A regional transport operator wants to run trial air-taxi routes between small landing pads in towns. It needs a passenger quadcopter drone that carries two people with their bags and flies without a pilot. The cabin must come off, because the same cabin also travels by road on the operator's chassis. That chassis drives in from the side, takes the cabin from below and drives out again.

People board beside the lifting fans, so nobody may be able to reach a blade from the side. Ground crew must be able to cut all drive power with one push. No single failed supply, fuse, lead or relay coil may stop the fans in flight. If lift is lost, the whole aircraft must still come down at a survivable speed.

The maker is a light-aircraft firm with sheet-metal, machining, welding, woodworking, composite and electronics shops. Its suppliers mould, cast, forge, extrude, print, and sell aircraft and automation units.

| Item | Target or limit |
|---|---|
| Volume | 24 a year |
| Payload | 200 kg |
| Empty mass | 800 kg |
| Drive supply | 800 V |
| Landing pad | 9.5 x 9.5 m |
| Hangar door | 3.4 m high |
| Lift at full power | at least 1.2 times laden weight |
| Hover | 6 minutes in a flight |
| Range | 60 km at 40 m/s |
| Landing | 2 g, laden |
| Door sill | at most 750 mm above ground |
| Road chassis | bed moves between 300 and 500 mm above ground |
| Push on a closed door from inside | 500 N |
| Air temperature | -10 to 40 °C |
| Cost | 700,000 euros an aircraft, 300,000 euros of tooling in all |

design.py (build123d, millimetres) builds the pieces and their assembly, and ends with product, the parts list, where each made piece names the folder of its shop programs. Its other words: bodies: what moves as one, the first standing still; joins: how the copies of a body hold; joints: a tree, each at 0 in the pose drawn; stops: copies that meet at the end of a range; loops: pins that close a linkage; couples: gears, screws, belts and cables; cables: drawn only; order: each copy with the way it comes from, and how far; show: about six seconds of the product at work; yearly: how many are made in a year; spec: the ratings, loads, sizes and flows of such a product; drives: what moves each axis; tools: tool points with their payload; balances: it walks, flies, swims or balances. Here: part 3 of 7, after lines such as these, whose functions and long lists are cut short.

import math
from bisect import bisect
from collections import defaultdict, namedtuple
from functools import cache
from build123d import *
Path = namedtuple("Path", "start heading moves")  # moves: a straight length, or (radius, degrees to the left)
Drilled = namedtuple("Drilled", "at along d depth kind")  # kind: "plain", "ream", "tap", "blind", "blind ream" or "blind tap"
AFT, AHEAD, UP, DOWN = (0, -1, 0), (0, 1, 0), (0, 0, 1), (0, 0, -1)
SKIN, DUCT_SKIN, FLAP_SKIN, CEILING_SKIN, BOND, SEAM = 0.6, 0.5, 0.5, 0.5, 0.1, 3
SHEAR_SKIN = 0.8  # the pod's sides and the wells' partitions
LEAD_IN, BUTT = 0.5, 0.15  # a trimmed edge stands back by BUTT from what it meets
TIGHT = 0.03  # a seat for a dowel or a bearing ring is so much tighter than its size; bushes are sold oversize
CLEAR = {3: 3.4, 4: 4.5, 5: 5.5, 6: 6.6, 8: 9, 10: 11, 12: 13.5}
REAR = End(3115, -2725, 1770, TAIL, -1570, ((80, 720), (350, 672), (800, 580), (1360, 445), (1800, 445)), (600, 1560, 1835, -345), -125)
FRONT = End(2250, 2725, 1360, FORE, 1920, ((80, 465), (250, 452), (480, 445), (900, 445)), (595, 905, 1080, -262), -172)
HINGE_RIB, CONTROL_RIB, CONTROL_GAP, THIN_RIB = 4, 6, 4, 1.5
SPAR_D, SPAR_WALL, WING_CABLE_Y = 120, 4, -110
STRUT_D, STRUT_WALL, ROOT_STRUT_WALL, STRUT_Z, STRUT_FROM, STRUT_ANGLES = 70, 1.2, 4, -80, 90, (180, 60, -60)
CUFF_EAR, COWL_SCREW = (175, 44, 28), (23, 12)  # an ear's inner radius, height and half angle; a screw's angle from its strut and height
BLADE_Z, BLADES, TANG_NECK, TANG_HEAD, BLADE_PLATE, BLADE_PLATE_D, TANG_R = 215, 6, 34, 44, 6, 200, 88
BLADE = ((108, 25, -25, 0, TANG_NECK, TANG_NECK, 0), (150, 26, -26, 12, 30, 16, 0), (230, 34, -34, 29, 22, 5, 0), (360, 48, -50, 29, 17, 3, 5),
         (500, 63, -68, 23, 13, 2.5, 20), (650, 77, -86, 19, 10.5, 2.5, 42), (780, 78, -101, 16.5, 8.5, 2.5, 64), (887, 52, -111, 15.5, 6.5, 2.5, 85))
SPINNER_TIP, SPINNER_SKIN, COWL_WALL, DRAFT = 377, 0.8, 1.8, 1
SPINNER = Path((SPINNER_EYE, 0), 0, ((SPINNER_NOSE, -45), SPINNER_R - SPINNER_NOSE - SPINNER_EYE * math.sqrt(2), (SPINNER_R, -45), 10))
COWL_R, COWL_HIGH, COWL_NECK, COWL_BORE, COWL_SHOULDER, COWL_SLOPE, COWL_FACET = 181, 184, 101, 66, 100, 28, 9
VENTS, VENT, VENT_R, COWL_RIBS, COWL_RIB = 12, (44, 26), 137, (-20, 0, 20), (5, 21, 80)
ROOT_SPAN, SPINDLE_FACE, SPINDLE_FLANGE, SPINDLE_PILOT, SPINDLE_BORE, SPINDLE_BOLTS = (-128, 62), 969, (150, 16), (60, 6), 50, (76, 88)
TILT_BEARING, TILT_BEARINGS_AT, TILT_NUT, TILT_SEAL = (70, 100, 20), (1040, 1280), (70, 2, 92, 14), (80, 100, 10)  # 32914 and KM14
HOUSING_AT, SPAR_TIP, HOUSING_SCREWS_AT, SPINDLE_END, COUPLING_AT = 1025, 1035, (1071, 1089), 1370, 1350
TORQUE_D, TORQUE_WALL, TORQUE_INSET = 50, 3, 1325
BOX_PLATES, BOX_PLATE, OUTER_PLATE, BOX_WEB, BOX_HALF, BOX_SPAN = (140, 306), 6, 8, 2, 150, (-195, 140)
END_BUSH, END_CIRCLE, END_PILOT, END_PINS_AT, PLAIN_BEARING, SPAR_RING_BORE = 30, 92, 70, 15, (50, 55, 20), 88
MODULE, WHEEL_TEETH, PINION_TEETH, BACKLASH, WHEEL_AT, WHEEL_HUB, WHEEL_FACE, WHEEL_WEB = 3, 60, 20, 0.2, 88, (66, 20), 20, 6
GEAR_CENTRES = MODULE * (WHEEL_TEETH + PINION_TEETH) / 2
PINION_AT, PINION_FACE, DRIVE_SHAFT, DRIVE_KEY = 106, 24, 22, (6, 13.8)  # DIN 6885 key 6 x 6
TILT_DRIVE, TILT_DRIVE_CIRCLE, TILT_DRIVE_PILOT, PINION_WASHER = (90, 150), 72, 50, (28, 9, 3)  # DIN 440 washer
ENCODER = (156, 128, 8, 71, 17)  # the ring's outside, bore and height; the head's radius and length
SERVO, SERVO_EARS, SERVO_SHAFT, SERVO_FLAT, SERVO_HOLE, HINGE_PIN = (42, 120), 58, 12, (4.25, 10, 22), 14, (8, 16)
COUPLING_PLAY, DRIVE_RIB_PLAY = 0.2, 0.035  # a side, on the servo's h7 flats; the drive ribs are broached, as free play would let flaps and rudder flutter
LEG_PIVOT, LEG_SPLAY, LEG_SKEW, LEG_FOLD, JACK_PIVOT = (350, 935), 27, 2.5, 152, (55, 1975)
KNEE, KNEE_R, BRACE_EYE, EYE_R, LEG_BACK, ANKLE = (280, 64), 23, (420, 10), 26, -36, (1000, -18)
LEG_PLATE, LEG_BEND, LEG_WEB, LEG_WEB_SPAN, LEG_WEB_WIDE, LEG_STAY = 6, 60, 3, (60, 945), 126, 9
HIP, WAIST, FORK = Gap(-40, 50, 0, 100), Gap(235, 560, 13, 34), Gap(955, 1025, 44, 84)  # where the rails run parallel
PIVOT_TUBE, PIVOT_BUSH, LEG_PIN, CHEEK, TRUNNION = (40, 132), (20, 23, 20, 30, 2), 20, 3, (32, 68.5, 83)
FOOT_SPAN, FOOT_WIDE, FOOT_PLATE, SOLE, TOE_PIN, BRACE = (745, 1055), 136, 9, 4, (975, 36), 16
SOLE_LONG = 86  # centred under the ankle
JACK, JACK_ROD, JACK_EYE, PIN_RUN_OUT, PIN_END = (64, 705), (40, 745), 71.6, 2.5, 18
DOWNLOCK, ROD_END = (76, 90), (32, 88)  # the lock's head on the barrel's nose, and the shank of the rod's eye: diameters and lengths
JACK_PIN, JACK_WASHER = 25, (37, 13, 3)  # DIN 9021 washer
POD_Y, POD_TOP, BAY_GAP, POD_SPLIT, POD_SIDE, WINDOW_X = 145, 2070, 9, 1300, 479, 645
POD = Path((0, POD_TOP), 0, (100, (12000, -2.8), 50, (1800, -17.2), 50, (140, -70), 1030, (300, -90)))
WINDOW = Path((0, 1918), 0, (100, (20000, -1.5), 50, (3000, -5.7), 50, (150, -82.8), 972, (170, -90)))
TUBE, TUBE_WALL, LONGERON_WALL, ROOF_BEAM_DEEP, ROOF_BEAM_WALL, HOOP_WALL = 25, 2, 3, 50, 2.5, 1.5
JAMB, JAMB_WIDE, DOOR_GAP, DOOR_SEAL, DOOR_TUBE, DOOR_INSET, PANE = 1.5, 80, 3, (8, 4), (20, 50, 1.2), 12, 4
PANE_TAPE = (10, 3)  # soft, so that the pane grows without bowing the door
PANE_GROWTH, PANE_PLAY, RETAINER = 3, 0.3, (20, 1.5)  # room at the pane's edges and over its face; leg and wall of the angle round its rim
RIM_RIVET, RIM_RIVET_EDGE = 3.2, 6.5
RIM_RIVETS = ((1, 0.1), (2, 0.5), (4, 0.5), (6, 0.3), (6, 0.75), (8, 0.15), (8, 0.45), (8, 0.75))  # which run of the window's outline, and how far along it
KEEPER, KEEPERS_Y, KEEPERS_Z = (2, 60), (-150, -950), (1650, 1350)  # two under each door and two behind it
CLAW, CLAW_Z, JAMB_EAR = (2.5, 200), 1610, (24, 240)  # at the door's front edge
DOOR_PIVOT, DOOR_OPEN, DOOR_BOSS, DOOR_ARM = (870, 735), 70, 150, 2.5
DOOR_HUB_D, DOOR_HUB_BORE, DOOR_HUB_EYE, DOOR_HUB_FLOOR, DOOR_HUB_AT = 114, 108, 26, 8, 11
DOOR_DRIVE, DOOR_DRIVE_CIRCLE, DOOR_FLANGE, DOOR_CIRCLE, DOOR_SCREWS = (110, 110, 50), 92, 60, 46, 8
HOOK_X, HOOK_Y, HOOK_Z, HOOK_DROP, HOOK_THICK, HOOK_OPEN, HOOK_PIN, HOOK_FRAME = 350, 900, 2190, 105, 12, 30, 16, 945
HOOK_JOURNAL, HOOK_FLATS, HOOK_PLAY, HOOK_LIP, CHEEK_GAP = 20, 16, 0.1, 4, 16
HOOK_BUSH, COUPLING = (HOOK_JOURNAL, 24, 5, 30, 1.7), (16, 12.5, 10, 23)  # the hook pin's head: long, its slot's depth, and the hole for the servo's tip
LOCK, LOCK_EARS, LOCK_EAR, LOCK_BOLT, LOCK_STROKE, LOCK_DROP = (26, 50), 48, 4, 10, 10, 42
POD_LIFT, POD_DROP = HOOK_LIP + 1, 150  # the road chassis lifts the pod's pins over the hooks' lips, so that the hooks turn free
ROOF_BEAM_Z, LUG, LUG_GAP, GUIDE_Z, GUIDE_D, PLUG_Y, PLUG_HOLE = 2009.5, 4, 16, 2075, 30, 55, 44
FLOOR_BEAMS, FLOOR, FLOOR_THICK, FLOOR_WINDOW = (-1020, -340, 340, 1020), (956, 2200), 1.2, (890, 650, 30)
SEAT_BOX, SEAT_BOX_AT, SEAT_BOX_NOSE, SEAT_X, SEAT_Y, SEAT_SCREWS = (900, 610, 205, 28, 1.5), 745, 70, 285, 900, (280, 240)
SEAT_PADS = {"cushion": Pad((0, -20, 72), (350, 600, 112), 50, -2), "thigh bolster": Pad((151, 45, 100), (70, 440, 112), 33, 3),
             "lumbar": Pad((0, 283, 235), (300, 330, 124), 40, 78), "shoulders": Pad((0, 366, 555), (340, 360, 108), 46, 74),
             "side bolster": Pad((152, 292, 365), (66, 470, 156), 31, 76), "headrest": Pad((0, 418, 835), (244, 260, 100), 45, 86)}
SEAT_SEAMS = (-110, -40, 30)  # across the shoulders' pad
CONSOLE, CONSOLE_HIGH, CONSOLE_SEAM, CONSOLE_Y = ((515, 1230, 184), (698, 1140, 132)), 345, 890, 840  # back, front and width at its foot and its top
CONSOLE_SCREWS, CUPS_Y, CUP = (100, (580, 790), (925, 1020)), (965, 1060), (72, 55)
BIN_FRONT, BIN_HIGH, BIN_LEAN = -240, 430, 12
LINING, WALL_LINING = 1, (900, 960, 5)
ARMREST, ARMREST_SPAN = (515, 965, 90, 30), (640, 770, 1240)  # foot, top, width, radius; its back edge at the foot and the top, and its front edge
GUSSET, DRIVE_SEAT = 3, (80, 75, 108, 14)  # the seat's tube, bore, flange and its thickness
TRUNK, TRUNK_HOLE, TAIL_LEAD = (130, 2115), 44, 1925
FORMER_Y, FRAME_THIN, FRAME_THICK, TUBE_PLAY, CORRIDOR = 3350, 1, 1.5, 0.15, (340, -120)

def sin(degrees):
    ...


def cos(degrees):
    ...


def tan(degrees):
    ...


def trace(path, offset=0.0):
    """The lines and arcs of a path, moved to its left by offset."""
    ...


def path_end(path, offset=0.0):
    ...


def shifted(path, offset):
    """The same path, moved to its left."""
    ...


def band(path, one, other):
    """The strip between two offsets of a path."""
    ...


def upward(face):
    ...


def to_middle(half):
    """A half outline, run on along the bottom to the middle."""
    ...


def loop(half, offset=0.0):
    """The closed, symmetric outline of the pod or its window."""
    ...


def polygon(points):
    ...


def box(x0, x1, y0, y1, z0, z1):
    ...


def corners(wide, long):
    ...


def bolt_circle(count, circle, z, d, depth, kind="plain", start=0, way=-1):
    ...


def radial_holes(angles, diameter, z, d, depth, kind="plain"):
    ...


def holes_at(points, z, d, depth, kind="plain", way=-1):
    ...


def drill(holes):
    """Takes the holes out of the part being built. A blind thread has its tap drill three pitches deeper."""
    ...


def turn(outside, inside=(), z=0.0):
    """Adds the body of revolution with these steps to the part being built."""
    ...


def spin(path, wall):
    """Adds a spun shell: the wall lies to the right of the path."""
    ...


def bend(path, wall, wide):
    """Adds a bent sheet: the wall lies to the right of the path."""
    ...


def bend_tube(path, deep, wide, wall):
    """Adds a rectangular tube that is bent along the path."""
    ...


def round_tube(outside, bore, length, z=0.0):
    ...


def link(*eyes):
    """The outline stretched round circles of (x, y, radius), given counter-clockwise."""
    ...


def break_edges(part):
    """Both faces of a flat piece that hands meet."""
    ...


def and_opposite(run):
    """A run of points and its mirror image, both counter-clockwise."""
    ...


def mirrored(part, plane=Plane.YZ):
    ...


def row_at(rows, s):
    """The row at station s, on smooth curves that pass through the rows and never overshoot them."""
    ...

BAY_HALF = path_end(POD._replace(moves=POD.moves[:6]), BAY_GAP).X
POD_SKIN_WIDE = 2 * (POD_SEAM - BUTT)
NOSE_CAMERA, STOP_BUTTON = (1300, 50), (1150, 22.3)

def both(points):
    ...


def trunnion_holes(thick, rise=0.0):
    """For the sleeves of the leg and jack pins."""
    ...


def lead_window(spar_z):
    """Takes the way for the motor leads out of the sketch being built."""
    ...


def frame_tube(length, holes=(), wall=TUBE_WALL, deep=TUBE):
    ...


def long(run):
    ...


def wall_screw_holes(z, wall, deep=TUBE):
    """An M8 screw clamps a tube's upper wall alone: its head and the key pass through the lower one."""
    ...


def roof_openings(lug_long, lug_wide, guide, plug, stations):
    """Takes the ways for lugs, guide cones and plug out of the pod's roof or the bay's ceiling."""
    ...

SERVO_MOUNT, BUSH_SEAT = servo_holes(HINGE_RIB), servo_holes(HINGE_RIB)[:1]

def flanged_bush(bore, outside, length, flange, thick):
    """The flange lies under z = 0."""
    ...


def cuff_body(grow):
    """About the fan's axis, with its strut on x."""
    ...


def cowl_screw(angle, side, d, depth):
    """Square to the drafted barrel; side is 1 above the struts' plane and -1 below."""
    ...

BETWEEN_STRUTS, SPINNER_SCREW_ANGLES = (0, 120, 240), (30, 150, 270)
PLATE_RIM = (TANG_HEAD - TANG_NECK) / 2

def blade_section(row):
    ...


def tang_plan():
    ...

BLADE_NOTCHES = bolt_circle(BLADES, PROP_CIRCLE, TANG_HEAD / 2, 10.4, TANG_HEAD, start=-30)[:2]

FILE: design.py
@cache
def make_blade_ccw():
    stations = [a[0] + (b[0] - a[0]) * k / 4 for a, b in zip(BLADE, BLADE[1:]) for k in range(4)] + [BLADE[-1][0]]
    with BuildPart() as part:
        extrude(tang_plan(), TANG_HEAD / 2, both=True)
        drill(BLADE_NOTCHES)
        for z in (TANG_NECK / 2, -TANG_HEAD / 2):
            with BuildSketch(Plane.XY.offset(z)):
                Circle(2 * TANG_R)
                Circle(TANG_R - 0.1, mode=Mode.SUBTRACT)
            extrude(amount=PLATE_RIM, mode=Mode.SUBTRACT)
        add(Solid.make_loft([blade_section(row_at(BLADE, r)) for r in stations]))
    return part.part


def make_blade_cw():
    return mirrored(make_blade_ccw(), Plane.XZ)


SPINNER_HOLES = radial_holes(SPINNER_SCREW_ANGLES, 2 * path_end(SPINNER).X, BLADE_Z + TANG_NECK / 2 + (BLADE_PLATE + PLATE_RIM) / 2 - SPINNER_TIP, CLEAR[3], 3)


def make_spinner():
    with BuildPart() as part:
        spin(SPINNER, SPINNER_SKIN)
        drill(SPINNER_HOLES)
    return part.part


COWL_HOLES = [cowl_screw(a + COWL_SCREW[0], 1, CLEAR[4], 3) for a in STRUT_ANGLES]


def cowl_body(inset):
    """A drafted barrel, a conical shoulder and a neck."""
    foot, neck, shoulder, top = COWL_R - inset, COWL_NECK - inset, COWL_SHOULDER - inset * tan(45 - COWL_SLOPE / 2), COWL_HIGH - inset
    rim = foot - shoulder * tan(DRAFT)
    nape = shoulder + (rim - neck) * tan(COWL_SLOPE)
    with BuildPart() as body:
        with BuildSketch(Plane.XZ) as section:
            add(polygon([(0, 0), (foot, 0), (rim, shoulder), (neck, nape), (neck - (top - nape) * tan(DRAFT), top), (0, top)]))
            chamfer(section.vertices().sort_by_distance((rim, shoulder))[0], COWL_FACET - inset / 3)
        revolve(axis=Axis.Z)
    return body.part


def ribbed_cowl(inset):
    proud, wide, high = COWL_RIB
    with BuildPart() as body:
        with BuildSketch():
            with Locations([Rot(0, 0, a + b) * Pos(COWL_R - 5, 0) for a in BETWEEN_STRUTS for b in COWL_RIBS]):
                Trapezoid(wide - 2.6 * inset, 2 * (proud + 5 - inset), 75, rotation=-90)
        extrude(amount=high - inset, taper=DRAFT)
        add(cowl_body(inset))
    return body.part


def cowl_openings():
    """The vents, and the notches for the cuffs."""
    with BuildSketch(Plane.XY.offset(COWL_SHOULDER)) as vents:
        with PolarLocations(VENT_R, VENTS, 180 / VENTS):
            SlotOverall(*VENT)
    return [Solid.extrude(vent, (0, 0, 50)) for vent in vents.sketch.faces()] + [cuff_body(0.4).rotate(Axis.Z, a) for a in STRUT_ANGLES]


def cowl_moulding():
    """Half of the nacelle: a neck under the blades, a vented shoulder, and a ribbed barrel that is notched for the cuffs."""
    openings = cowl_openings()
    with BuildPart() as part:
        add(ribbed_cowl(0))
        add(ribbed_cowl(COWL_WALL), mode=Mode.SUBTRACT)
        add(openings, mode=Mode.SUBTRACT)
        Cylinder(COWL_BORE, 3 * COWL_HIGH, mode=Mode.SUBTRACT)
        split(bisect_by=Plane.XY.offset(BUTT))
    return part.part


def make_motor_cowl():
    with BuildPart() as part:
        add(cowl_moulding())
        drill(COWL_HOLES)
    return part.part


def ring(outside, bore, high):
    with BuildPart() as part:
        turn([(outside, high)], [(bore, high)])
    return part.part


def bearing_ring(size, outer):
    """One of a bearing's two rings; the rolling elements count with the outer one."""
    bore, outside, wide = size
    track = bore + (outside - bore) * 0.35
    return ring(outside, track + 0.1, wide) if outer else ring(track, bore, wide)


def lock_nut(thread, pitch, outside, high):
    with BuildPart() as part:
        turn([(thread + 9, 2), (outside, high - 2)], [(thread, high)])
        with PolarLocations(outside / 2, 4):
            Box(5, 6, 3 * high, mode=Mode.SUBTRACT)
    return part.part


# ======================================== Tilt joint ========================================
SPINDLE_BACK, SPINDLE_RELIEF = SPINDLE_FACE + SPINDLE_FLANGE[1], TILT_BEARINGS_AT[1] + TILT_BEARING[2] - 1
SPINDLE = ([(SPINDLE_PILOT[0] - 0.04, SPINDLE_PILOT[1]), SPINDLE_FLANGE, (TILT_SEAL[0], TILT_BEARINGS_AT[0] - SPINDLE_BACK), (TILT_BEARING[0] + TIGHT, SPINDLE_RELIEF - TILT_BEARINGS_AT[0]),
            (67, 4.15), (TILT_NUT[0], 16), (66, SPINDLE_END - SPINDLE_RELIEF - 20.15)],
           [(SPINDLE_BORE - 2, TORQUE_INSET - SPINDLE_FACE + SPINDLE_PILOT[1]), (SPINDLE_BORE + 0.1, SPINDLE_END - TORQUE_INSET)], SPINDLE_FACE - SPINDLE_PILOT[1])
QUARTERS = (45, 135, 225, 315)
SPINDLE_BOLT_HOLES = holes_at(corners(*SPINDLE_BOLTS), SPINDLE_BACK, CLEAR[12], SPINDLE_FLANGE[1])
COUPLING_THREADS = radial_holes(QUARTERS, 66, COUPLING_AT, 8, 10, "tap")


def make_spindle():
    with BuildPart() as part:
        turn(*SPINDLE)
        drill(SPINDLE_BOLT_HOLES + COUPLING_THREADS)
    return part.part


# What goes into a spar is turned to suit the measured bore of its own tube
SPAR_FIT, HOUSING_END = SPAR_D - 2 * SPAR_WALL - 0.1, TILT_BEARINGS_AT[1] + TILT_BEARING[2] - 1
HOUSING = ([(SPAR_D - 1, SPAR_TIP - HOUSING_AT), (SPAR_FIT, 65), (99, HOUSING_END - SPAR_TIP - 100), (SPAR_FIT, 35)],
           [(TILT_BEARING[1] - TIGHT, TILT_BEARINGS_AT[0] + TILT_BEARING[2] - HOUSING_AT), (92, TILT_BEARINGS_AT[1] - TILT_BEARINGS_AT[0] - TILT_BEARING[2]),
            (TILT_BEARING[1] - TIGHT, HOUSING_END - TILT_BEARINGS_AT[1])], HOUSING_AT)
HOUSING_THREADS = [hole for at in HOUSING_SCREWS_AT for hole in radial_holes([270], SPAR_FIT, at, 6, 11, "tap")]


def make_spindle_housing():
    with BuildPart() as part:
        turn(*HOUSING)
        drill(HOUSING_THREADS)
    return part.part


def torque_length(end):
    return end.x - TORQUE_INSET - WHEEL_AT


def torque_holes(end):
    """At each end four screws, threaded in the spindle or the wheel, reach through the wall as driving pins."""
    return [hole for z in (COUPLING_AT - TORQUE_INSET, torque_length(end) - WHEEL_HUB[1] / 2) for hole in radial_holes(QUARTERS, TORQUE_D, z, 8.1, TORQUE_WALL + 1)]


def torque_tube(end):
    with BuildPart() as part:
        round_tube(TORQUE_D, TORQUE_D - 2 * TORQUE_WALL, torque_length(end))
        drill(torque_holes(end))
    return part.part


def make_rear_torque_tube():
    return torque_tube(REAR)


def make_front_torque_tube():
    return torque_tube(FRONT)


SPAR_END = [(END_PILOT, BOX_PLATE - 0.5), (SPAR_FIT, END_BUSH)], [(PLAIN_BEARING[1], END_BUSH + BOX_PLATE - 0.5)], 0.5 - BOX_PLATE
SPAR_END_THREADS = bolt_circle(6, END_CIRCLE, 0, 8, END_BUSH, "tap", 30, way=1)
SPAR_END_PINS = radial_holes([0, 180], SPAR_FIT, END_PINS_AT, 8 - TIGHT, 16, "blind ream")


def make_spar_end():
    with BuildPart() as part:
        turn(*SPAR_END)
        drill(SPAR_END_THREADS + SPAR_END_PINS)
    return part.part


SPAR_RING = [(SPAR_FIT, END_BUSH)], [(SPAR_RING_BORE, END_BUSH)], -END_BUSH / 2


def make_spar_ring():
    """It keeps the spar round where it bears in the outer box plate."""
    with BuildPart() as part:
        turn(*SPAR_RING)
    return part.part


BOX_WIDE = 2 * (BOX_PLATES[1] + OUTER_PLATE)
BOX_CAPS_Z = BOX_SPAN[0] + TUBE / 2, BOX_SPAN[1] - TUBE / 2


def make_box_cap():
    """One in each corner of the wing box. At full thrust each takes 15 kN, a ninth of what buckles it between the inner plates."""
    return frame_tube(BOX_WIDE)


def make_box_web():
    """It lies on a box frame, and takes the shear between two caps; about the spar, y up."""
    with BuildPart() as part:
        with BuildSketch():
            with Locations((0, sum(BOX_SPAN) / 2)):
                Rectangle(BOX_WIDE, long(BOX_SPAN))
            lead_window(0)
        extrude(amount=BOX_WEB)
    return part.part


BOX_INSIDE = 2 * (BOX_HALF - BOX_WEB) - FRAME_THICK


def box_plate(thick, spar_hole, drive_hole, holes=()):
    """About the spar, y up."""
    with BuildPart() as part:
        with BuildSketch():
            with Locations((0, sum(BOX_SPAN) / 2)):
                Rectangle(BOX_INSIDE, long(BOX_SPAN))
            Circle(spar_hole / 2, mode=Mode.SUBTRACT)
            with Locations((0, -GEAR_CENTRES)):
                Circle(drive_hole / 2, mode=Mode.SUBTRACT)
            with Locations(*both([(98, -125)])):
                Circle(32, mode=Mode.SUBTRACT)
            with Locations(*both([(105, -52), (98, 66)])):
                Circle(26, mode=Mode.SUBTRACT)
            with Locations(*both([((BOX_INSIDE - TUBE) / 2, z) for z in BOX_CAPS_Z])):
                Rectangle(TUBE + 2 * TUBE_PLAY, TUBE + 2 * TUBE_PLAY, mode=Mode.SUBTRACT)
        extrude(amount=thick)
        drill(holes)
    return part.part


END_SCREW_HOLES = bolt_circle(6, END_CIRCLE, 0, CLEAR[8], BOX_PLATE, start=30, way=1)
DRIVE_SCREW_HOLES = [hole._replace(at=(hole.at[0], hole.at[1] - GEAR_CENTRES, 0)) for hole in bolt_circle(4, TILT_DRIVE_CIRCLE, 0, CLEAR[6], BOX_PLATE, start=45, way=1)]


def make_inner_box_plate():
    return box_plate(BOX_PLATE, END_PILOT + 0.2, TILT_DRIVE_PILOT + 0.2, END_SCREW_HOLES + DRIVE_SCREW_HOLES)


def make_outer_box_plate():
    return box_plate(OUTER_PLATE, SPAR_D + 0.3, TILT_DRIVE[0] + 4)


def gear_outline(teeth):
    """Involute teeth of 20 degrees, one of them on the x axis."""
    pitch = MODULE * teeth / 2
    base, root, tip = pitch * cos(20), pitch - 1.25 * MODULE, pitch + MODULE
    involute = lambda r: math.tan(a := math.acos(min(base / r, 1))) - a
    half = lambda r: math.degrees((math.pi * MODULE / 2 - BACKLASH) / (2 * pitch) + involute(pitch) - involute(r))
    foot = max(base, root)
    radii = [foot + (tip - foot) * k / 4 for k in range(5)]
    edges = []
    for k in range(teeth):
        at = lambda r, a: Vector(r * cos(k * 360 / teeth + a), r * sin(k * 360 / teeth + a))
        edges += [Edge.make_spline([at(r, way * half(r)) for r in radii]) for way in (1, -1)]
        edges += [Edge.make_line(at(root, way * half(foot)), at(foot, way * half(foot))) for way in (1, -1) if foot > root]
        edges += [Edge.make_three_point_arc(at(tip, -half(tip)), at(tip, 0), at(tip, half(tip))),
                  Edge.make_three_point_arc(at(root, half(foot)), at(root, 180 / teeth), at(root, 360 / teeth - half(foot)))]
    return upward(Face(Wire(edges)))


WHEEL = [WHEEL_HUB, (MODULE * (WHEEL_TEETH + 2), WHEEL_FACE)], [(TORQUE_D + 0.1, WHEEL_HUB[1] + WHEEL_WEB), (160, WHEEL_FACE - WHEEL_WEB)], 0
WHEEL_THREADS = radial_holes(QUARTERS, WHEEL_HUB[0], WHEEL_HUB[1] / 2, 8, 10, "tap")


def make_tilt_wheel():
    with BuildPart() as part:
        turn(*WHEEL)
        extrude(gear_outline(WHEEL_TEETH), 50, both=True, mode=Mode.INTERSECT)
        drill(WHEEL_THREADS)
    return part.part


PINION = [(MODULE * (PINION_TEETH + 2), PINION_FACE)], [(DRIVE_SHAFT, PINION_FACE)], 0


def make_tilt_pinion():
    with BuildPart() as part:
        turn(*PINION)
        extrude(gear_outline(PINION_TEETH), 50, both=True, mode=Mode.INTERSECT)
        add(box(0, DRIVE_KEY[1], -DRIVE_KEY[0] / 2, DRIVE_KEY[0] / 2, -1, PINION_FACE + 1), mode=Mode.SUBTRACT)
    return part.part


TILT_DRIVE_THREADS = bolt_circle(4, TILT_DRIVE_CIRCLE, 0, 6, 14, "tap", 45, way=1)
DRIVE_NOSE = PINION_AT - BOX_PLATES[0] - BOX_PLATE
DRIVE_SHAFT_THREAD = holes_at([(0, 0)], DRIVE_NOSE + 0.5, 8, 18, "tap", way=1)


def make_tilt_drive_case():
    with BuildPart() as part:
        turn([(TILT_DRIVE_PILOT, BOX_PLATE), (TILT_DRIVE[0], 60), (TILT_DRIVE[0] - 10, TILT_DRIVE[1] - 60)], z=-BOX_PLATE)
        drill(TILT_DRIVE_THREADS + holes_at([(0, 0)], -BOX_PLATE, 30.1, BOX_PLATE + 20, way=1))
    return part.part


def make_tilt_drive_shaft():
    with BuildPart() as part:
        turn([(DRIVE_SHAFT - 0.02, PINION_FACE - 0.5), (30, 19.9 - DRIVE_NOSE - PINION_FACE)], z=DRIVE_NOSE + 0.5)
        add(box(5, DRIVE_KEY[1] - 0.3, 0.01 - DRIVE_KEY[0] / 2, DRIVE_KEY[0] / 2 - 0.01, DRIVE_NOSE + 2, DRIVE_NOSE + PINION_FACE - 2))
        drill(DRIVE_SHAFT_THREAD)
    return part.part


def make_encoder_head():
    with BuildPart() as part:
        with BuildSketch():
            RectangleRounded(14, 22, 2)
        extrude(amount=ENCODER[4])
    return part.part


# ======================================== Legs ========================================
def leg_point(point):
    """A point of the lowered leg, as distance from the middle and height."""
    return Vector(LEG_PIVOT) + Vector(point).rotate(Axis.Z, LEG_SPLAY - 90)


ANKLE_R = ANKLE[1] - LEG_BACK


def rail_path(side, sense):
    """A rail seen from outboard: it closes in from the hip to the waist, and opens again to the ankle. sense is the side that the leg is splayed to."""
    level = lambda gap: sense * gap.middle + side * (gap.wide + LEG_PLATE) / 2 + LEG_PLATE / 2
    moves, at = [], HIP.start
    for a, b in ((HIP, WAIST), (WAIST, FORK)):
        run = Vector(b.start - a.stop, level(b) - level(a))
        angle = math.degrees(math.atan2(run.Y, run.X))
        setback = LEG_BEND * tan(abs(angle) / 2)
        moves += [a.stop - setback - at, (LEG_BEND, angle), run.length - 2 * setback, (LEG_BEND, -angle)]
        at = b.start + setback
    return Path((HIP.start, level(HIP)), 0, (*moves, FORK.stop - at))


def rail_holes(side, sense):
    through = lambda at, gap, d, kind: Drilled((at[0], sense * gap.middle + side * (gap.wide / 2 + LEG_PLATE), -at[1]), (0, -side, 0), d, LEG_PLATE, kind)
    return [through(KNEE, WAIST, LEG_PIN, "ream"), through(BRACE_EYE, WAIST, 10.2, "plain"), through(ANKLE, FORK, 10.2, "plain")]


def leg_rail(side, sense, drilled=True):
    """It deepens from the ankle to the knee with the moment of a landing."""
    thigh = trace(rail_path(side, sense))[2]
    with BuildPart() as part:
        bend(rail_path(side, sense), LEG_PLATE, 300)
        with BuildSketch(Plane((0, 0, 0), x_dir=(1, 0, 0), z_dir=AHEAD)):
            add(link((0, 0, -LEG_BACK), (BRACE_EYE[0], ANKLE[1], ANKLE_R), (*BRACE_EYE, EYE_R), (*KNEE, KNEE_R)))
            add(link((KNEE[0], ANKLE[1], ANKLE_R), (*ANKLE, ANKLE_R), (*BRACE_EYE, EYE_R)))
            Circle(PIVOT_TUBE[0] / 2 + 0.1, mode=Mode.SUBTRACT)
        extrude(amount=150, both=True, mode=Mode.INTERSECT)
        with BuildSketch(Plane(thigh @ 0, x_dir=thigh % 0, z_dir=(thigh % 0).rotate(Axis.Z, 90))):
            add(link((35, 8, 8), (140, 18, 20)))
        extrude(amount=2 * LEG_PLATE, both=True, mode=Mode.SUBTRACT)
        drill(rail_holes(side, sense) * drilled)
    return part.part


RAILS = {"Outer leg rail a": (1, 1), "Inner leg rail a": (-1, 1), "Outer leg rail b": (-1, -1), "Inner leg rail b": (1, -1)}


def make_outer_leg_rail_a():
    return leg_rail(*RAILS["Outer leg rail a"])


def make_inner_leg_rail_a():
    return leg_rail(*RAILS["Inner leg rail a"])


def make_outer_leg_rail_b():
    return leg_rail(*RAILS["Outer leg rail b"])


def make_inner_leg_rail_b():
    return leg_rail(*RAILS["Inner leg rail b"])


def make_leg_web():
    """It ties the rails, stays them with its two edges, and screens the slot when the leg is up."""
    (top, foot), half, land = LEG_WEB_SPAN, LEG_WEB_WIDE / 2, WAIST.wide / 2 + LEG_PLATE + 6
    at = lambda x, y: (x, y + x * tan(LEG_SKEW))
    with BuildPart() as part:
        with BuildSketch() as plan:
            add(polygon([at(top, -half), at(foot, -half), at(foot, half), at(top, half)]))
            for way in (1, -1):
                slit = [(WAIST.start, WAIST.middle + way * land), (WAIST.stop, WAIST.middle + way * land), at(foot - 30, way * (half - LEG_STAY)), at(top + 60, way * (half - LEG_STAY))]
                add(polygon(slit), mode=Mode.SUBTRACT)
            fillet(plan.vertices(), 2.5)
            add(link((*at(top + 55, 0), 28), (*at(KNEE[0], 0), 8)), mode=Mode.SUBTRACT)
        extrude(amount=LEG_WEB)
        break_edges(part)
    return part.part


SLEEVE = [(TRUNNION[0], TRUNNION[2] - TRUNNION[1])], [], TRUNNION[1]
SLEEVE_BORE, JACK_SLEEVE_BORE = (holes_at([(0, 0)], TRUNNION[2], d, TRUNNION[2] - TRUNNION[1], "ream") for d in (LEG_PIN, JACK_PIN))


def sleeve(bore):
    """Each pair is reamed in line once it is welded, askew, into its cheeks."""
    with BuildPart() as part:
        turn(*SLEEVE)
        drill(bore)
    return part.part


def make_trunnion_sleeve():
    return sleeve(SLEEVE_BORE)


def make_jack_sleeve():
    return sleeve(JACK_SLEEVE_BORE)


JACK_PIN_AT = (JACK_PIVOT[1] - LEG_PIVOT[1]) * tan(LEG_SKEW)  # from the leg's plane to the middle of the well
JACK_SPACER = (JACK_PIN + 5, 2, round(TRUNNION[1] + JACK_PIN_AT - WAIST.middle - JACK_EYE / 2 - 0.4, 1))


def make_jack_spacer():
    with BuildPart() as part:
        round_tube(JACK_SPACER[0], JACK_SPACER[0] - 2 * JACK_SPACER[1], JACK_SPACER[2])
    return part.part


LEG_PIVOT_TUBE = [PIVOT_TUBE], [(PIVOT_BUSH[1], PIVOT_TUBE[1])], -PIVOT_TUBE[1] / 2


def make_leg_pivot_tube():
    with BuildPart() as part:
        turn(*LEG_PIVOT_TUBE)
    return part.part


def make_pivot_bush():
    return flanged_bush(*PIVOT_BUSH)


PINS = {"Well pin": (LEG_PIN, 2 * TRUNNION[2]), "Jack pin": (JACK_PIN, 2 * TRUNNION[2]),
        "Knee pin": (LEG_PIN, WAIST.wide + 2 * LEG_PLATE), "Pod pin": (HOOK_PIN, LUG_GAP + 2 * LUG),
        "Hook pin": (HOOK_JOURNAL, CHEEK_GAP + 2 * HOOK_BUSH[2] + 1)}  # diameter, grip


def pin_steps(name):
    """The head lies under z = 0. The washer seats on the shoulder, so the M12 lock nut doesn't squeeze the fork."""
    d, grip = PINS[name]
    head = COUPLING[0] if name == "Hook pin" else 4
    return [(d + 8, head), (d - 0.04, grip), (12, PIN_END)], [], -head


def headed_pin(name):
    with BuildPart() as part:
        turn(*pin_steps(name))
    return part.part


def make_well_pin():
    return headed_pin("Well pin")


def make_jack_pin():
    return headed_pin("Jack pin")


def make_knee_pin():
    return headed_pin("Knee pin")


def make_pod_pin():
    return headed_pin("Pod pin")


def make_well_cheek():
    (x0, z0), (x1, z1) = LEG_PIVOT, JACK_PIVOT
    with BuildPart() as part:
        with BuildSketch():
            add(link((-x0, z0, 33), (x0, z0, 33), (x1, z1, 55), (-x1, z1, 55)))
            add(link((70 - x0, z0 + 52, 20), (x0 - 70, z0 + 52, 20), (0, z1 - 90, 30)), mode=Mode.SUBTRACT)
        extrude(amount=CHEEK)
        drill(trunnion_holes(CHEEK))
    return part.part


FOOT_HIGH, HEEL_LUGS, TOE_LUGS = 46, (FORK.wide / 2 - 10, FORK.wide / 2), (BRACE / 2 + 2, BRACE / 2 + 10)
FOOT_PINS = [(round(leg_point(ANKLE).X - FOOT_SPAN[0], 2), round(leg_point(ANKLE).Y - SOLE, 2), HEEL_LUGS), (TOE_PIN[0] - FOOT_SPAN[0], TOE_PIN[1] - SOLE, TOE_LUGS)]
FOOT_HOLES = [Drilled((x, way * lugs[1], z), (0, -way, 0), 10.2, long(lugs), "plain") for x, z, lugs in FOOT_PINS for way in (1, -1)]


def foot_plan():
    with BuildSketch() as plan:
        Rectangle(long(FOOT_SPAN), FOOT_WIDE, align=(Align.MIN, Align.CENTER))
        fillet(plan.vertices().group_by(Axis.X)[-1], FOOT_WIDE / 2 - 8)
        fillet(plan.vertices().group_by(Axis.X)[0], 10)
    return plan.sketch


def foot_lugs():
    with BuildSketch() as lugs:
        for x, z, across in FOOT_PINS:
            with Locations(*[(x, way * sum(across) / 2) for way in (1, -1)]):
                RectangleRounded(32, long(across), 2)
    return lugs.sketch


def make_foot():
    with BuildPart() as part:
        extrude(foot_plan(), FOOT_PLATE)
        extrude(foot_lugs(), FOOT_HIGH)
        drill(FOOT_HOLES)
    return part.part


SOLE_THICK = (LEG_PIVOT[1] + FORK.middle * sin(LEG_SKEW)) / cos(LEG_SKEW) - LEG_PIVOT[1] + SOLE


def make_sole():
    """A pad under the ankle, which keeps the ground's push close to the leg's pivot. It is a wedge, which takes up the leg's skew; turned over, it serves the other hand."""
    with BuildPart() as part:
        with BuildSketch():
            RectangleRounded(SOLE_LONG, FOOT_WIDE, 10, align=(Align.MIN, Align.CENTER))
        extrude(amount=2 * SOLE_THICK, taper=3)
        split(bisect_by=Plane((0, 0, SOLE_THICK), z_dir=(0, -sin(LEG_SKEW), cos(LEG_SKEW))), keep=Keep.BOTTOM)
    return part.part


BRACE_RUN, BRACE_END = Vector(TOE_PIN) - leg_point(BRACE_EYE), 15
BRACE_HOLES = [Drilled((0, BRACE / 2, BRACE_END + s), (0, -1, 0), 10.2, BRACE, "plain") for s in (0, round(BRACE_RUN.length, 2))]
BRACE_LONG = round(BRACE_RUN.length, 2) + 2 * BRACE_END
BRACE_SPACER = (22, 5, WAIST.wide)


def make_toe_brace():
    with BuildPart() as part:
        with BuildSketch():
            Rectangle(BRACE, BRACE)
        extrude(amount=BRACE_LONG)
        drill(BRACE_HOLES)
    return part.part


def make_brace_spacer():
    with BuildPart() as part:
        round_tube(BRACE_SPACER[0], BRACE_SPACER[0] - 2 * BRACE_SPACER[1], BRACE_SPACER[2])
    return part.part


JACK_MOTOR = (66, 64, 150, 200)  # offset, diameter, from, long


def jack_eye(diameter, wide, bore):
    add(Solid.make_cylinder(diameter / 2, wide, Plane.XY.offset(-wide / 2)))
    drill(holes_at([(0, 0)], wide / 2, bore + 0.02, wide))


def make_jack_case():
    """x runs from the upper pin to the knee. At full stroke the downlock's sprung segments drop behind the rod and carry a landing past screw and brake;
    the screw's first turn back frees them."""
    offset_, diameter, start, length = JACK_MOTOR
    with BuildPart() as part:
        add(Solid.make_cylinder(JACK[0] / 2, JACK[1] - 15, Plane.YZ.offset(15)))
        add(Solid.make_cylinder(DOWNLOCK[0] / 2, DOWNLOCK[1], Plane.YZ.offset(JACK[1] - DOWNLOCK[1])))
        add(Solid.make_cylinder(diameter / 2, length, Plane((start, offset_, 0), z_dir=(1, 0, 0))))
        add(box(start + length, start + length + 40, 0, offset_ + diameter / 2, -28, 28))
        add(Solid.make_cylinder(JACK_ROD[0] / 2 + 0.05, JACK[1], Plane.YZ.offset(40)), mode=Mode.SUBTRACT)
        jack_eye(44, JACK_EYE, JACK_PIN)
    return part.part


def make_jack_rod():
    with BuildPart() as part:
        add(Solid.make_cylinder(JACK_ROD[0] / 2, JACK_ROD[1] - ROD_END[1], Plane.YZ.offset(-JACK_ROD[1])))
        add(Solid.make_cylinder(ROD_END[0] / 2, ROD_END[1] - 12, Plane.YZ.offset(-ROD_END[1])))
        jack_eye(40, WAIST.wide - 0.6, LEG_PIN)
    return part.part


# ======================================== Pod hooks ========================================
HOOK_REACH = HOOK_FRAME - FRAME_THICK / 2 - HOOK_Y
HOOK_GRIP = PINS["Hook pin"][1]
HOOK_FLATS_FROM = (HOOK_GRIP - CHEEK_GAP) / 2 + HOOK_BUSH[4] - 0.7
HOOK_SERVO_AT = -HOOK_GRIP / 2 - COUPLING[0] - SERVO_FLAT[1] - 1  # from the hook's middle to the servo's face
TIP_HOLE = holes_at([(0, 0)], -COUPLING[0], *COUPLING[2:], "blind", way=1)


def make_hook():
    """About its pivot: x points to the hook frame, y up. The pod's pin lies in a seat plumb under the pivot, behind a lip that the servo can't pull past it."""
    lifted, play = HOOK_DROP - POD_LIFT, 0.3
    throat = Path((0, -lifted), 0, ((lifted, 25),))
    with BuildPart() as part:
        with BuildSketch(mode=Mode.PRIVATE) as bore:
            Circle(HOOK_JOURNAL / 2 + HOOK_PLAY)
            Rectangle(HOOK_FLATS + 2 * HOOK_PLAY, 2 * HOOK_JOURNAL, mode=Mode.INTERSECT)
        with BuildSketch():
            add(link((0, 0, 22), (-4, -HOOK_DROP, 26)))
            add([band(throat, HOOK_PIN / 2 + 2 * play, HOOK_LIP - POD_LIFT - HOOK_PIN / 2), bore.sketch], mode=Mode.SUBTRACT)
            with Locations((0, POD_LIFT / 2 + play - HOOK_DROP)):
                SlotCenterToCenter(POD_LIFT, HOOK_PIN + 2 * play, rotation=90, mode=Mode.SUBTRACT)
            with Locations((0, -LOCK_DROP)):
                Circle(LOCK_BOLT / 2 + 1, mode=Mode.SUBTRACT)
        extrude(amount=HOOK_THICK)
    return part.part


def make_hook_pin():
    """It carries the hook on two flats, between two bushes. The servo's flats float in the slot of its head, which stands upright under load, so they pass torque alone."""
    with BuildPart() as part:
        turn(*pin_steps("Hook pin"))
        with BuildSketch(Plane.XY.offset(HOOK_FLATS_FROM)):
            with GridLocations(0, HOOK_FLATS + HOOK_JOURNAL, 1, 2):
                Rectangle(HOOK_JOURNAL, HOOK_JOURNAL)
        extrude(amount=HOOK_GRIP, mode=Mode.SUBTRACT)
        with BuildSketch(Plane.XY.offset(-COUPLING[0])):
            Rectangle(2 * HOOK_JOURNAL, 2 * (SERVO_FLAT[0] + COUPLING_PLAY))
        extrude(amount=COUPLING[1], mode=Mode.SUBTRACT)
        drill(TIP_HOLE)
    return part.part


def make_hook_bush():
    return flanged_bush(*HOOK_BUSH)


LOCK_SCREWS = [(0, way * LOCK_EARS / 2) for way in (1, -1)]
LOCK_EAR_HOLES = holes_at(LOCK_SCREWS, LOCK_EAR, CLEAR[4], LOCK_EAR)
HOOK_CHEEK_HOLES = [*holes_at([(0, 0)], HINGE_RIB, HOOK_BUSH[1], HINGE_RIB, "ream"), *holes_at([(LOCK_DROP, 0)], HINGE_RIB, LOCK_BOLT + 0.3, HINGE_RIB),
                    *holes_at([(LOCK_DROP, y) for _, y in LOCK_SCREWS], HINGE_RIB, 4, HINGE_RIB, "tap")]


def hook_bracket(half):
    """Adds a plate that stands on the hook frame: x points down, y to the frame."""
    with BuildSketch() as plan:
        add(polygon(half + [(-x, y) for x, y in half[::-1]]))
        fillet(plan.vertices().group_by(Axis.Y)[0], 10)
    extrude(plan.sketch, HINGE_RIB)


def make_hook_cheek():
    """Its long foot takes the hook's moment to the frame's edges. Each pair is reamed in line once it is welded."""
    with BuildPart() as part:
        hook_bracket([(56, -32), (70, HOOK_REACH - 18), (140, HOOK_REACH - 10), (140, HOOK_REACH)])
        drill(HOOK_CHEEK_HOLES)
    return part.part


SERVO_THREADS = SERVO_MOUNT[1:]


def make_hook_servo_plate():
    """The hook's pin goes in through it."""
    with BuildPart() as part:
        hook_bracket([(40, -22), (40, HOOK_REACH)])
        drill(holes_at([(0, 0)], HINGE_RIB, HOOK_JOURNAL + 10, HINGE_RIB) + SERVO_THREADS)
    return part.part


def make_hook_lock_case():
    with BuildPart() as part:
        round_tube(LOCK[0], 0, LOCK[1])
        with BuildSketch():
            SlotOverall(LOCK_EARS + 12, 14, rotation=90)
        extrude(amount=LOCK_EAR)
        drill(LOCK_EAR_HOLES + holes_at([(0, 0)], 0, LOCK_BOLT + 0.1, LOCK[1] / 2 + LOCK_STROKE, way=1))
    return part.part


def make_hook_lock_bolt():
    """Without current it stands out through the cheek into the hook; drawn back, it is flush with the cheek."""
    with BuildPart() as part:
        turn([(LOCK_BOLT, HINGE_RIB + LOCK_STROKE + LOCK[1] / 2)], z=-HINGE_RIB - LOCK_STROKE)
    return part.part

def make_guide_plate():
    with BuildPart() as part:
        with BuildSketch() as plan:
            add(polygon([(-40, -30), (40, -30), (40, HOOK_REACH), (-40, HOOK_REACH)]))
            fillet(plan.vertices().group_by(Axis.Y)[0], 15)
            SlotCenterToCenter(2, GUIDE_D + 0.6, rotation=90, mode=Mode.SUBTRACT)  # for the scatter of two weldments
        extrude(amount=HINGE_RIB)
    return part.part


CONE_COLLAR = GUIDE_Z - POD_LIFT - ROOF_BEAM_Z - ROOF_BEAM_DEEP / 2
GUIDE_CONE = [(19.5, 0), (20, 0.5), (20, CONE_COLLAR - 0.5), (19.5, CONE_COLLAR), (GUIDE_D / 2, CONE_COLLAR), (GUIDE_D / 2, CONE_COLLAR + 10), (5, CONE_COLLAR + 40)]
CONE_THREAD = holes_at([(0, 0)], 0, 8, 18, "blind tap", way=1)


def make_guide_cone():
    with BuildPart() as part:
        revolve(Plane.XZ * polygon([(0, 0), *GUIDE_CONE, (0, GUIDE_CONE[-1][1])]), Axis.Z)
        drill(CONE_THREAD)
    return part.part


LUG_HOLE = holes_at([(0, HOOK_Z - HOOK_DROP - ROOF_BEAM_Z)], LUG, HOOK_PIN, LUG, "ream")


def make_pod_lug():
    """Each pair is reamed in line once it is welded to its roof beam."""
    with BuildPart() as part:
        with BuildSketch():
            add(link((0, 8.5 - ROOF_BEAM_DEEP / 2, 22), (*LUG_HOLE[0].at[:2], 20)))
            Rectangle(TUBE + 2 * TUBE_PLAY, ROOF_BEAM_DEEP + 2 * TUBE_PLAY, mode=Mode.SUBTRACT)
        extrude(amount=LUG)
        drill(LUG_HOLE)
    return part.part


def make_pod_plug():
    with BuildPart() as part:
        turn([(40, 24)])
    return part.part


def make_pod_socket():
    with BuildPart() as part:
        turn([(60, 36)])
        drill(holes_at([(0, 0)], 0, 40.4, 24.5 + POD_LIFT - BAY_GAP - SKIN, way=1))
    return part.part


def make_camera():
    with BuildPart() as part:
        turn([(NOSE_CAMERA[1] - 8, 1), (62, 36)], z=-1)
    return part.part


# ======================================== Pod ========================================
POD_COVER = shifted(POD, SKIN - SHEAR_SKIN)  # roof, end walls and belly lie on the same hoops as the thicker sides
ROOF_HALF = POD_COVER._replace(moves=(*POD_COVER.moves[:4], POD.moves[4] / 2))
ROOF_END, ROOF_FALL = path_end(ROOF_HALF), POD.moves[1][1] + POD.moves[3][1]
ROOF = Path((-ROOF_END.X, ROOF_END.Y), -ROOF_FALL, (*ROOF_HALF.moves[:0:-1], 2 * POD.moves[0], *ROOF_HALF.moves[1:]))
END_WALL = Path((ROOF_END.X, ROOF_END.Y), ROOF_FALL, (POD.moves[4] / 2, *POD_COVER.moves[5:], 30))
POD_FOOT = path_end(POD).Y
HOOP = shifted(to_middle(POD), -SHEAR_SKIN - BOND - TUBE / 2)
FLOOR_Z = POD_FOOT + SHEAR_SKIN + BOND + TUBE
POD_BEAM = 2 * (POD_SIDE - TUBE)
ROOF_BEAM_HOLES = wall_screw_holes(POD_BEAM / 2, ROOF_BEAM_WALL, ROOF_BEAM_DEEP)
CRUSH_PAD = (POD_BEAM - 20, FLOOR_BEAMS[1] - FLOOR_BEAMS[0] - TUBE - 20, TUBE)


def make_pod_roof():
    with BuildPart() as part:
        bend(ROOF, SKIN, POD_SKIN_WIDE)
        roof_openings(47, LUG_GAP + 2 * LUG + 2, 42, 16, [HOOK_Y, -HOOK_Y])
    return part.part


def make_pod_end_wall():
    with BuildPart() as part:
        bend(END_WALL, SKIN, POD_SKIN_WIDE)
    return part.part


def plate(wide, length, thick, holes=(), corner=0):
    with BuildPart() as part:
        with BuildSketch():
            RectangleRounded(wide, length, corner) if corner else Rectangle(wide, length)
        extrude(amount=thick)
        drill(holes)
    return part.part


def make_pod_belly():
    return plate(POD_SKIN_WIDE, 2 * path_end(END_WALL).X, SKIN)


def make_pod_hoop():
    with BuildPart() as part:
        bend_tube(HOOP, TUBE, TUBE, HOOP_WALL)
    return part.part


def make_floor_beam():
    return frame_tube(POD_BEAM)


def make_roof_beam():
    return frame_tube(POD_BEAM, ROOF_BEAM_HOLES, ROOF_BEAM_WALL, ROOF_BEAM_DEEP)


def make_crush_pad():
    return plate(*CRUSH_PAD, corner=10)


def make_pod_floor():
    with BuildPart() as part:
        with BuildSketch():
            RectangleRounded(*FLOOR, 5)
            with Locations((0, sum(FLOOR_BEAMS[:2]) / 2)):  # it is open under the luggage shelf
                RectangleRounded(*FLOOR_WINDOW, mode=Mode.SUBTRACT)
        extrude(amount=FLOOR_THICK)
    return part.part


def hat(across, high, flange, wall, nose=0):
    """A hat section that stands on y = 0, about x = 0; its inner bend radius is one and a half walls, and nose rounds its first shoulder more."""
    inner, outer = 1.5 * wall, 2.5 * wall
    rise = high - wall - inner - outer
    more = max(nose - outer, 0)
    return Path((-across / 2 - flange, wall), 0, (flange - inner, (inner, 90), rise - more, (outer + more, -90), across - 2 * outer - more, (outer, -90), rise, (inner, 90), flange - inner))


SEAT_BASE = hat(*SEAT_BOX[1:], SEAT_BOX_NOSE)
SEAT_HOLES = [(hand * SEAT_X + x, SEAT_Y + y) for hand in (1, -1) for x, y in corners(*SEAT_SCREWS)]
CONSOLE_HOLES = both([(CONSOLE_SCREWS[0] / 2, y) for rows in CONSOLE_SCREWS[1:] for y in rows])


def make_seat_base():
    """x forward from its middle, y up."""
    through = lambda points, d: [Drilled((y - SEAT_BOX_AT, SEAT_BOX[2], x), (0, -1, 0), d, SEAT_BOX[4], "plain") for x, y in points]
    with BuildPart() as part:
        bend(SEAT_BASE, SEAT_BOX[4], SEAT_BOX[0])
        drill(through(SEAT_HOLES, CLEAR[8]) + through(CONSOLE_HOLES, 4.5) + through([(0, CONSOLE_Y)], TRUNK_HOLE))
    return part.part


SEAT_WEB_Y = SEAT_Y - SEAT_SCREWS[1] / 2 - 30


def make_seat_web():
    """It stands under the seats' knee ends."""
    with BuildPart() as part:
        with BuildSketch():
            Rectangle(SEAT_BOX[0], SEAT_BOX[2] - SEAT_BOX[4] - BOND)
            with GridLocations(140, 0, 6, 1):
                Circle(50, mode=Mode.SUBTRACT)
        extrude(amount=SEAT_BOX[4])
    return part.part


SEAT_THREADS = holes_at(corners(*SEAT_SCREWS), 0, 8, 16, "tap", way=1)


def make_seat():
    """It faces aft."""
    with BuildPart() as part:
        with BuildSketch():
            RectangleRounded(SEAT_SCREWS[0] + 30, SEAT_SCREWS[1] + 50, 15)
        extrude(amount=40)
        for name, ((x, y, z), size, radius, rake) in SEAT_PADS.items():
            pad = box(*(way * side / 2 for side in size for way in (-1, 1)))
            pad = pad.fillet(radius, pad.edges())
            for seam in SEAT_SEAMS * (name == "shoulders"):
                pad -= box(-105, 105, seam - 3, seam + 3, size[2] / 2 - 8, size[2])
            add([Pos(across, y, z) * Rot(rake, 0, 0) * pad for across in {x, -x}])
        drill(SEAT_THREADS)
    return part.part


CONSOLE_RAKE, CONSOLE_WALL = math.degrees(math.atan((CONSOLE[1][0] - CONSOLE[0][0]) / CONSOLE_HIGH)), 1.8
CONSOLE_PILOTS = holes_at(CONSOLE_HOLES, 0, 3.3, 20, way=1)
SCREEN_LEADS = [Drilled((0, CONSOLE_SEAM - 85, CONSOLE_HIGH), DOWN, 14, 4, "plain"),
                Drilled((0, CONSOLE[0][0] + 180 * tan(CONSOLE_RAKE), 180), (0, cos(CONSOLE_RAKE), -sin(CONSOLE_RAKE)), 14, 4, "plain")]


def console_body(wall):
    """It tapers to its top on all sides."""
    high = CONSOLE_HIGH - wall
    levels = [(z, *(a + (b - a) * z / CONSOLE_HIGH for a, b in zip(*CONSOLE))) for z in (0, high)]
    side = [(front - wall, z) for z, _, front, _ in levels] + [(back + wall / cos(CONSOLE_RAKE), z) for z, back, *_ in levels[::-1]]
    right, left = and_opposite([(wide / 2 - wall, z) for z, *_, wide in levels])
    with BuildPart() as body:
        extrude(Plane.YZ * polygon(side), CONSOLE[0][2], both=True)
        extrude(Plane.XZ * polygon(right + left), -2 * CONSOLE[0][1], mode=Mode.INTERSECT)
        fillet(body.edges().filter_by(lambda edge: edge.center().Z > 1), 18 - wall)
    return body.part


def console_part(y0, y1, screw_rows, cups=()):  # in two, to fit the printer
    outer, inner, middle = (console_body(wall) for wall in (0, CONSOLE_WALL, CONSOLE_WALL / 2))
    with BuildPart() as part:
        add(outer)
        add(inner, mode=Mode.SUBTRACT)
        for y in screw_rows:
            add(middle.intersect(box(-150, 150, y - 1.5, y + 1.5, 0, 24)).solids())
        with BuildSketch():
            with Locations(*both([(CONSOLE_SCREWS[0] / 2, y) for y in screw_rows])):
                Circle(6)
        extrude(amount=24)
        for y in cups:
            add(Solid.make_cylinder(CUP[0] / 2 + CONSOLE_WALL, CUP[1] + CONSOLE_WALL - 1, Plane((0, y, CONSOLE_HIGH - 1), z_dir=DOWN)))
        drill(CONSOLE_PILOTS + SCREEN_LEADS + holes_at([(0, y) for y in cups], CONSOLE_HIGH, *CUP))
        add(box(-150, 150, y0, y1, -1, CONSOLE_HIGH + 1), mode=Mode.INTERSECT)
    return part.part


def make_console():
    return console_part(0, CONSOLE_SEAM - BUTT, CONSOLE_SCREWS[1])


def make_cup_holder():
    return console_part(CONSOLE_SEAM + BUTT, 1400, CONSOLE_SCREWS[2], CUPS_Y)


BIN_R, BIN_WIDE, BIN_THICK, END_INSIDE = 130, POD_BEAM - 2 * LINING - 1, 0.8, BAY_HALF - BAY_GAP - SHEAR_SKIN
BIN_NOSE = Path((BIN_FRONT + 30, 0), 180, (28, (2, BIN_LEAN - 90), (BIN_HIGH - (BIN_R + 2) * (1 - sin(BIN_LEAN))) / cos(BIN_LEAN), (BIN_R, 90 - BIN_LEAN)))
BIN = BIN_NOSE._replace(moves=(*BIN_NOSE.moves, END_INSIDE + path_end(BIN_NOSE).X - 2, (2, -90), 28))


def make_luggage_shelf():
    with BuildPart() as part:
        bend(BIN, BIN_THICK, BIN_WIDE)
    return part.part


def make_shelf_lining():
    """It closes the side of the luggage shelf, and stands a little proud of it."""
    rim = trace(BIN, -20)[2:5]
    foot = (rim[0] @ 0) - (rim[0] % 0) * (((rim[0] @ 0).Y - BOND) / cos(BIN_LEAN))
    with BuildPart() as part:
        with BuildSketch():
            add(upward(Face(Wire([rim[1], *Wire.make_polygon([rim[2] @ 0, (-1500, (rim[2] @ 0).Y), (-1500, BOND), foot, rim[0] @ 1], close=False).edges()]))))
            add(Pos(0, -FLOOR_Z - FLOOR_THICK) * loop(POD, -3), mode=Mode.INTERSECT)
        extrude(amount=LINING)
    return part.part


ARMREST_PATH = Path((POD_SIDE + GUSSET + BOND, ARMREST[0]), 90, (ARMREST[1] - ARMREST[0] - ARMREST[3], (ARMREST[3], -90), ARMREST[2] - 2 * ARMREST[3], (ARMREST[3], -90), 60))
DOOR_LEAD = (510, 1150, FLOOR_Z + FLOOR_THICK + 40)  # where a door's lead leaves the floor


def make_armrest_lining_right():
    """x outboard, y up, z aft."""
    (foot, top, *_), (low, high, front) = ARMREST, ARMREST_SPAN
    with BuildPart() as part:
        bend(ARMREST_PATH, LINING, 3000)
        with BuildSketch(Plane((0, 0, 0), x_dir=DOWN, z_dir=(1, 0, 0))):
            add(polygon([(low, foot - 1), (front, foot - 1), (front, top + 1), (high, top + 1)]))
            for at, d in ((DOOR_PIVOT, DRIVE_SEAT[2] + 3), (DOOR_LEAD[1:], 14)):
                with Locations(at):
                    Circle(d / 2, mode=Mode.SUBTRACT)
        extrude(amount=WINDOW_X, mode=Mode.INTERSECT)
    return part.part


def make_armrest_lining_left():
    return mirrored(make_armrest_lining_right(), Plane.XY)


def sill_path():
    """From the floor's edge up to the jamb; x outboard, y up."""
    start, slope, radius = (SEAT_BOX[0] / 2 + 5, FLOOR_Z + FLOOR_THICK + BOND + LINING), 62, 40
    rise = path_end(WINDOW).Y + JAMB_WIDE - 5 - start[1]
    cove = Path(start, 0, (20, (radius, slope), (rise - 2 * radius * (1 - cos(slope))) / sin(slope), (radius, -slope)))
    return cove._replace(moves=(*cove.moves, WINDOW_X - BOND - path_end(cove).X))


SILL, SILL_SPAN = sill_path(), (BIN_FRONT - 200, ARMREST_SPAN[0] - 5)


def make_sill_lining():
    with BuildPart() as part:
        bend(SILL, LINING, long(SILL_SPAN))
    return part.part


def make_base_lining():
    """It closes an end of the seat base."""
    _, across, high, *_ = SEAT_BOX
    with BuildPart() as part:
        with BuildSketch() as side:
            Rectangle(across, high, align=(Align.CENTER, Align.MIN))
            fillet(side.vertices().sort_by_distance((-across, high))[0], SEAT_BOX_NOSE)
            with Locations((CONSOLE_Y - SEAT_BOX_AT, 52)):  # for the screens' lead
                Circle(8, mode=Mode.SUBTRACT)
        extrude(amount=LINING)
    return part.part


def make_wall_lining():
    return plate(*WALL_LINING, corner=40)


# ======================================== Doors ========================================
DOOR_X = WINDOW_X + JAMB + DOOR_GAP
DOOR_FACE = DOOR_X + DOOR_TUBE[1]
PANE_X = DOOR_FACE + PANE_TAPE[1]
DOOR_HUB_FACE = DOOR_X + DOOR_HUB_AT + DOOR_HUB_FLOOR
GLAZED = PANE_TAPE[1] + PANE + PANE_PLAY
RIM_FACE = DOOR_FACE + GLAZED + RETAINER[1]
RIM_RIVET_X = RIM_FACE - RETAINER[0] + RIM_RIVET_EDGE


def door_halves(inset):
    """Clockwise round the door: from the top's middle to the sill's, and on to the top again."""
    first = shifted(to_middle(WINDOW), -inset)
    return {1: first, -1: Path((0, path_end(first).Y), 180, first.moves[::-1])}


DOOR_FRAMES, RETAINERS = door_halves(DOOR_INSET + DOOR_TUBE[0] / 2), door_halves(DOOR_INSET - RETAINER[1] - BOND)


def rim_holes(half, inset, z, wall):
    """For the rivets through the door's edge."""
    runs, flip = trace(to_middle(WINDOW), -inset), lambda v, level=0: (half * v.X, v.Y, level)
    return [Drilled(flip(runs[k] @ share, z), flip((runs[k] % share).rotate(Axis.Z, -90)), RIM_RIVET + 0.1, wall + 0.1, "plain") for k, share in RIM_RIVETS]


FRAME_HOLES = {half: rim_holes(half, DOOR_INSET, RIM_RIVET_X - DOOR_X - DOOR_TUBE[1] / 2, DOOR_TUBE[2]) for half in DOOR_FRAMES}
RETAINER_HOLES = {half: rim_holes(half, DOOR_INSET - RETAINER[1] - BOND, RIM_RIVET_X - RIM_FACE, RETAINER[1]) for half in RETAINERS}


def about_pivot(holes):
    return [hole._replace(at=tuple(Vector(hole.at) + Vector(DOOR_PIVOT))) for hole in holes]


def make_door_gusset():
    """It spans the hoop's lower front corner, and takes the door's weight and its drive's torque into the pod's frame."""
    (y, z), sill, post = DOOR_PIVOT, POD_FOOT + 16, END_INSIDE - 17
    with BuildPart() as part:
        with BuildSketch():
            add([link((y, z, 50), (y - 170, sill, 9), (y + 170, sill, 9)), link((y, z, 24), (post, z + 30, 9), (post, z + 50, 9))])
            add(link((y, z - 85, 22), (y - 105, sill + 35, 12), (y + 105, sill + 35, 12)), mode=Mode.SUBTRACT)
            with Locations(DOOR_PIVOT):
                Circle(DRIVE_SEAT[1] / 2 - 6, mode=Mode.SUBTRACT)
        extrude(amount=GUSSET)
    return part.part


DRIVE_SEAT_AT = POD_SIDE + GUSSET - WINDOW_X
DRIVE_SEAT_LONG = -DOOR_DRIVE[2] - DRIVE_SEAT_AT
DOOR_DRIVE_SEAT = [(DRIVE_SEAT[0], DRIVE_SEAT_LONG - DRIVE_SEAT[3]), DRIVE_SEAT[2:]], [(DRIVE_SEAT[1], DRIVE_SEAT_LONG)], DRIVE_SEAT_AT
DRIVE_SEAT_HOLES = bolt_circle(4, DOOR_DRIVE_CIRCLE, -DOOR_DRIVE[2], 6, DRIVE_SEAT[3], "tap", 45) + radial_holes([270], DRIVE_SEAT[0], DOOR_LEAD[0] - WINDOW_X, 14, 4)


def make_door_drive_seat():
    with BuildPart() as part:
        turn(*DOOR_DRIVE_SEAT)
        drill(DRIVE_SEAT_HOLES)
    return part.part


WINDOW_HALF = path_end(WINDOW._replace(moves=WINDOW.moves[:6])).X


def make_door_jamb():
    with BuildPart() as part:
        with BuildSketch():
            add(loop(WINDOW, 0.5))
            with Locations((WINDOW_HALF, CLAW_Z)):
                RectangleRounded(2 * JAMB_EAR[0], JAMB_EAR[1], 15)
            add(loop(WINDOW, -JAMB_WIDE), mode=Mode.SUBTRACT)
            add(link((*DOOR_PIVOT, 72), (DOOR_PIVOT[0] - 40, DOOR_PIVOT[1] - 110, 25), (DOOR_PIVOT[0] + 150, DOOR_PIVOT[1] - 80, 25), (DOOR_PIVOT[0] + 235, DOOR_PIVOT[1] + 95, 25)))
            with Locations(DOOR_PIVOT):
                Circle(DOOR_FLANGE / 2 + 1, mode=Mode.SUBTRACT)
        extrude(amount=JAMB)
        drill(about_pivot(bolt_circle(4, DOOR_DRIVE_CIRCLE, JAMB, CLEAR[6], JAMB, start=45)))
        break_edges(part)
    return part.part


def door_strip(wide, thick):
    """Along the inner edge of the door's frame."""
    with BuildPart() as part:
        with BuildSketch():
            add(loop(WINDOW, -DOOR_INSET - DOOR_TUBE[0] + wide))
            add(loop(WINDOW, -DOOR_INSET - DOOR_TUBE[0]), mode=Mode.SUBTRACT)
        extrude(amount=thick)
    return part.part


def make_door_seal():
    """A pile strip, since the door wipes across it; drawn at its free height, a quarter of which the door takes up."""
    return door_strip(*DOOR_SEAL)


def make_pane_tape():
    return door_strip(*PANE_TAPE)


KEEPER_MOUTH = RIM_FACE - WINDOW_X - JAMB + 0.3
KEEPER_SECTION = Path((21, 0), 180, (14, (5, -90), KEEPER_MOUTH + KEEPER[0] - 10, (5, -90), 15, (3, 25), 14))


def make_door_keeper():
    """The shut door lies in it, so that a passenger's shoulder can't push it out. x runs from the window's edge inward, y outboard."""
    with BuildPart() as part:
        bend(KEEPER_SECTION, *KEEPER)
    return part.part
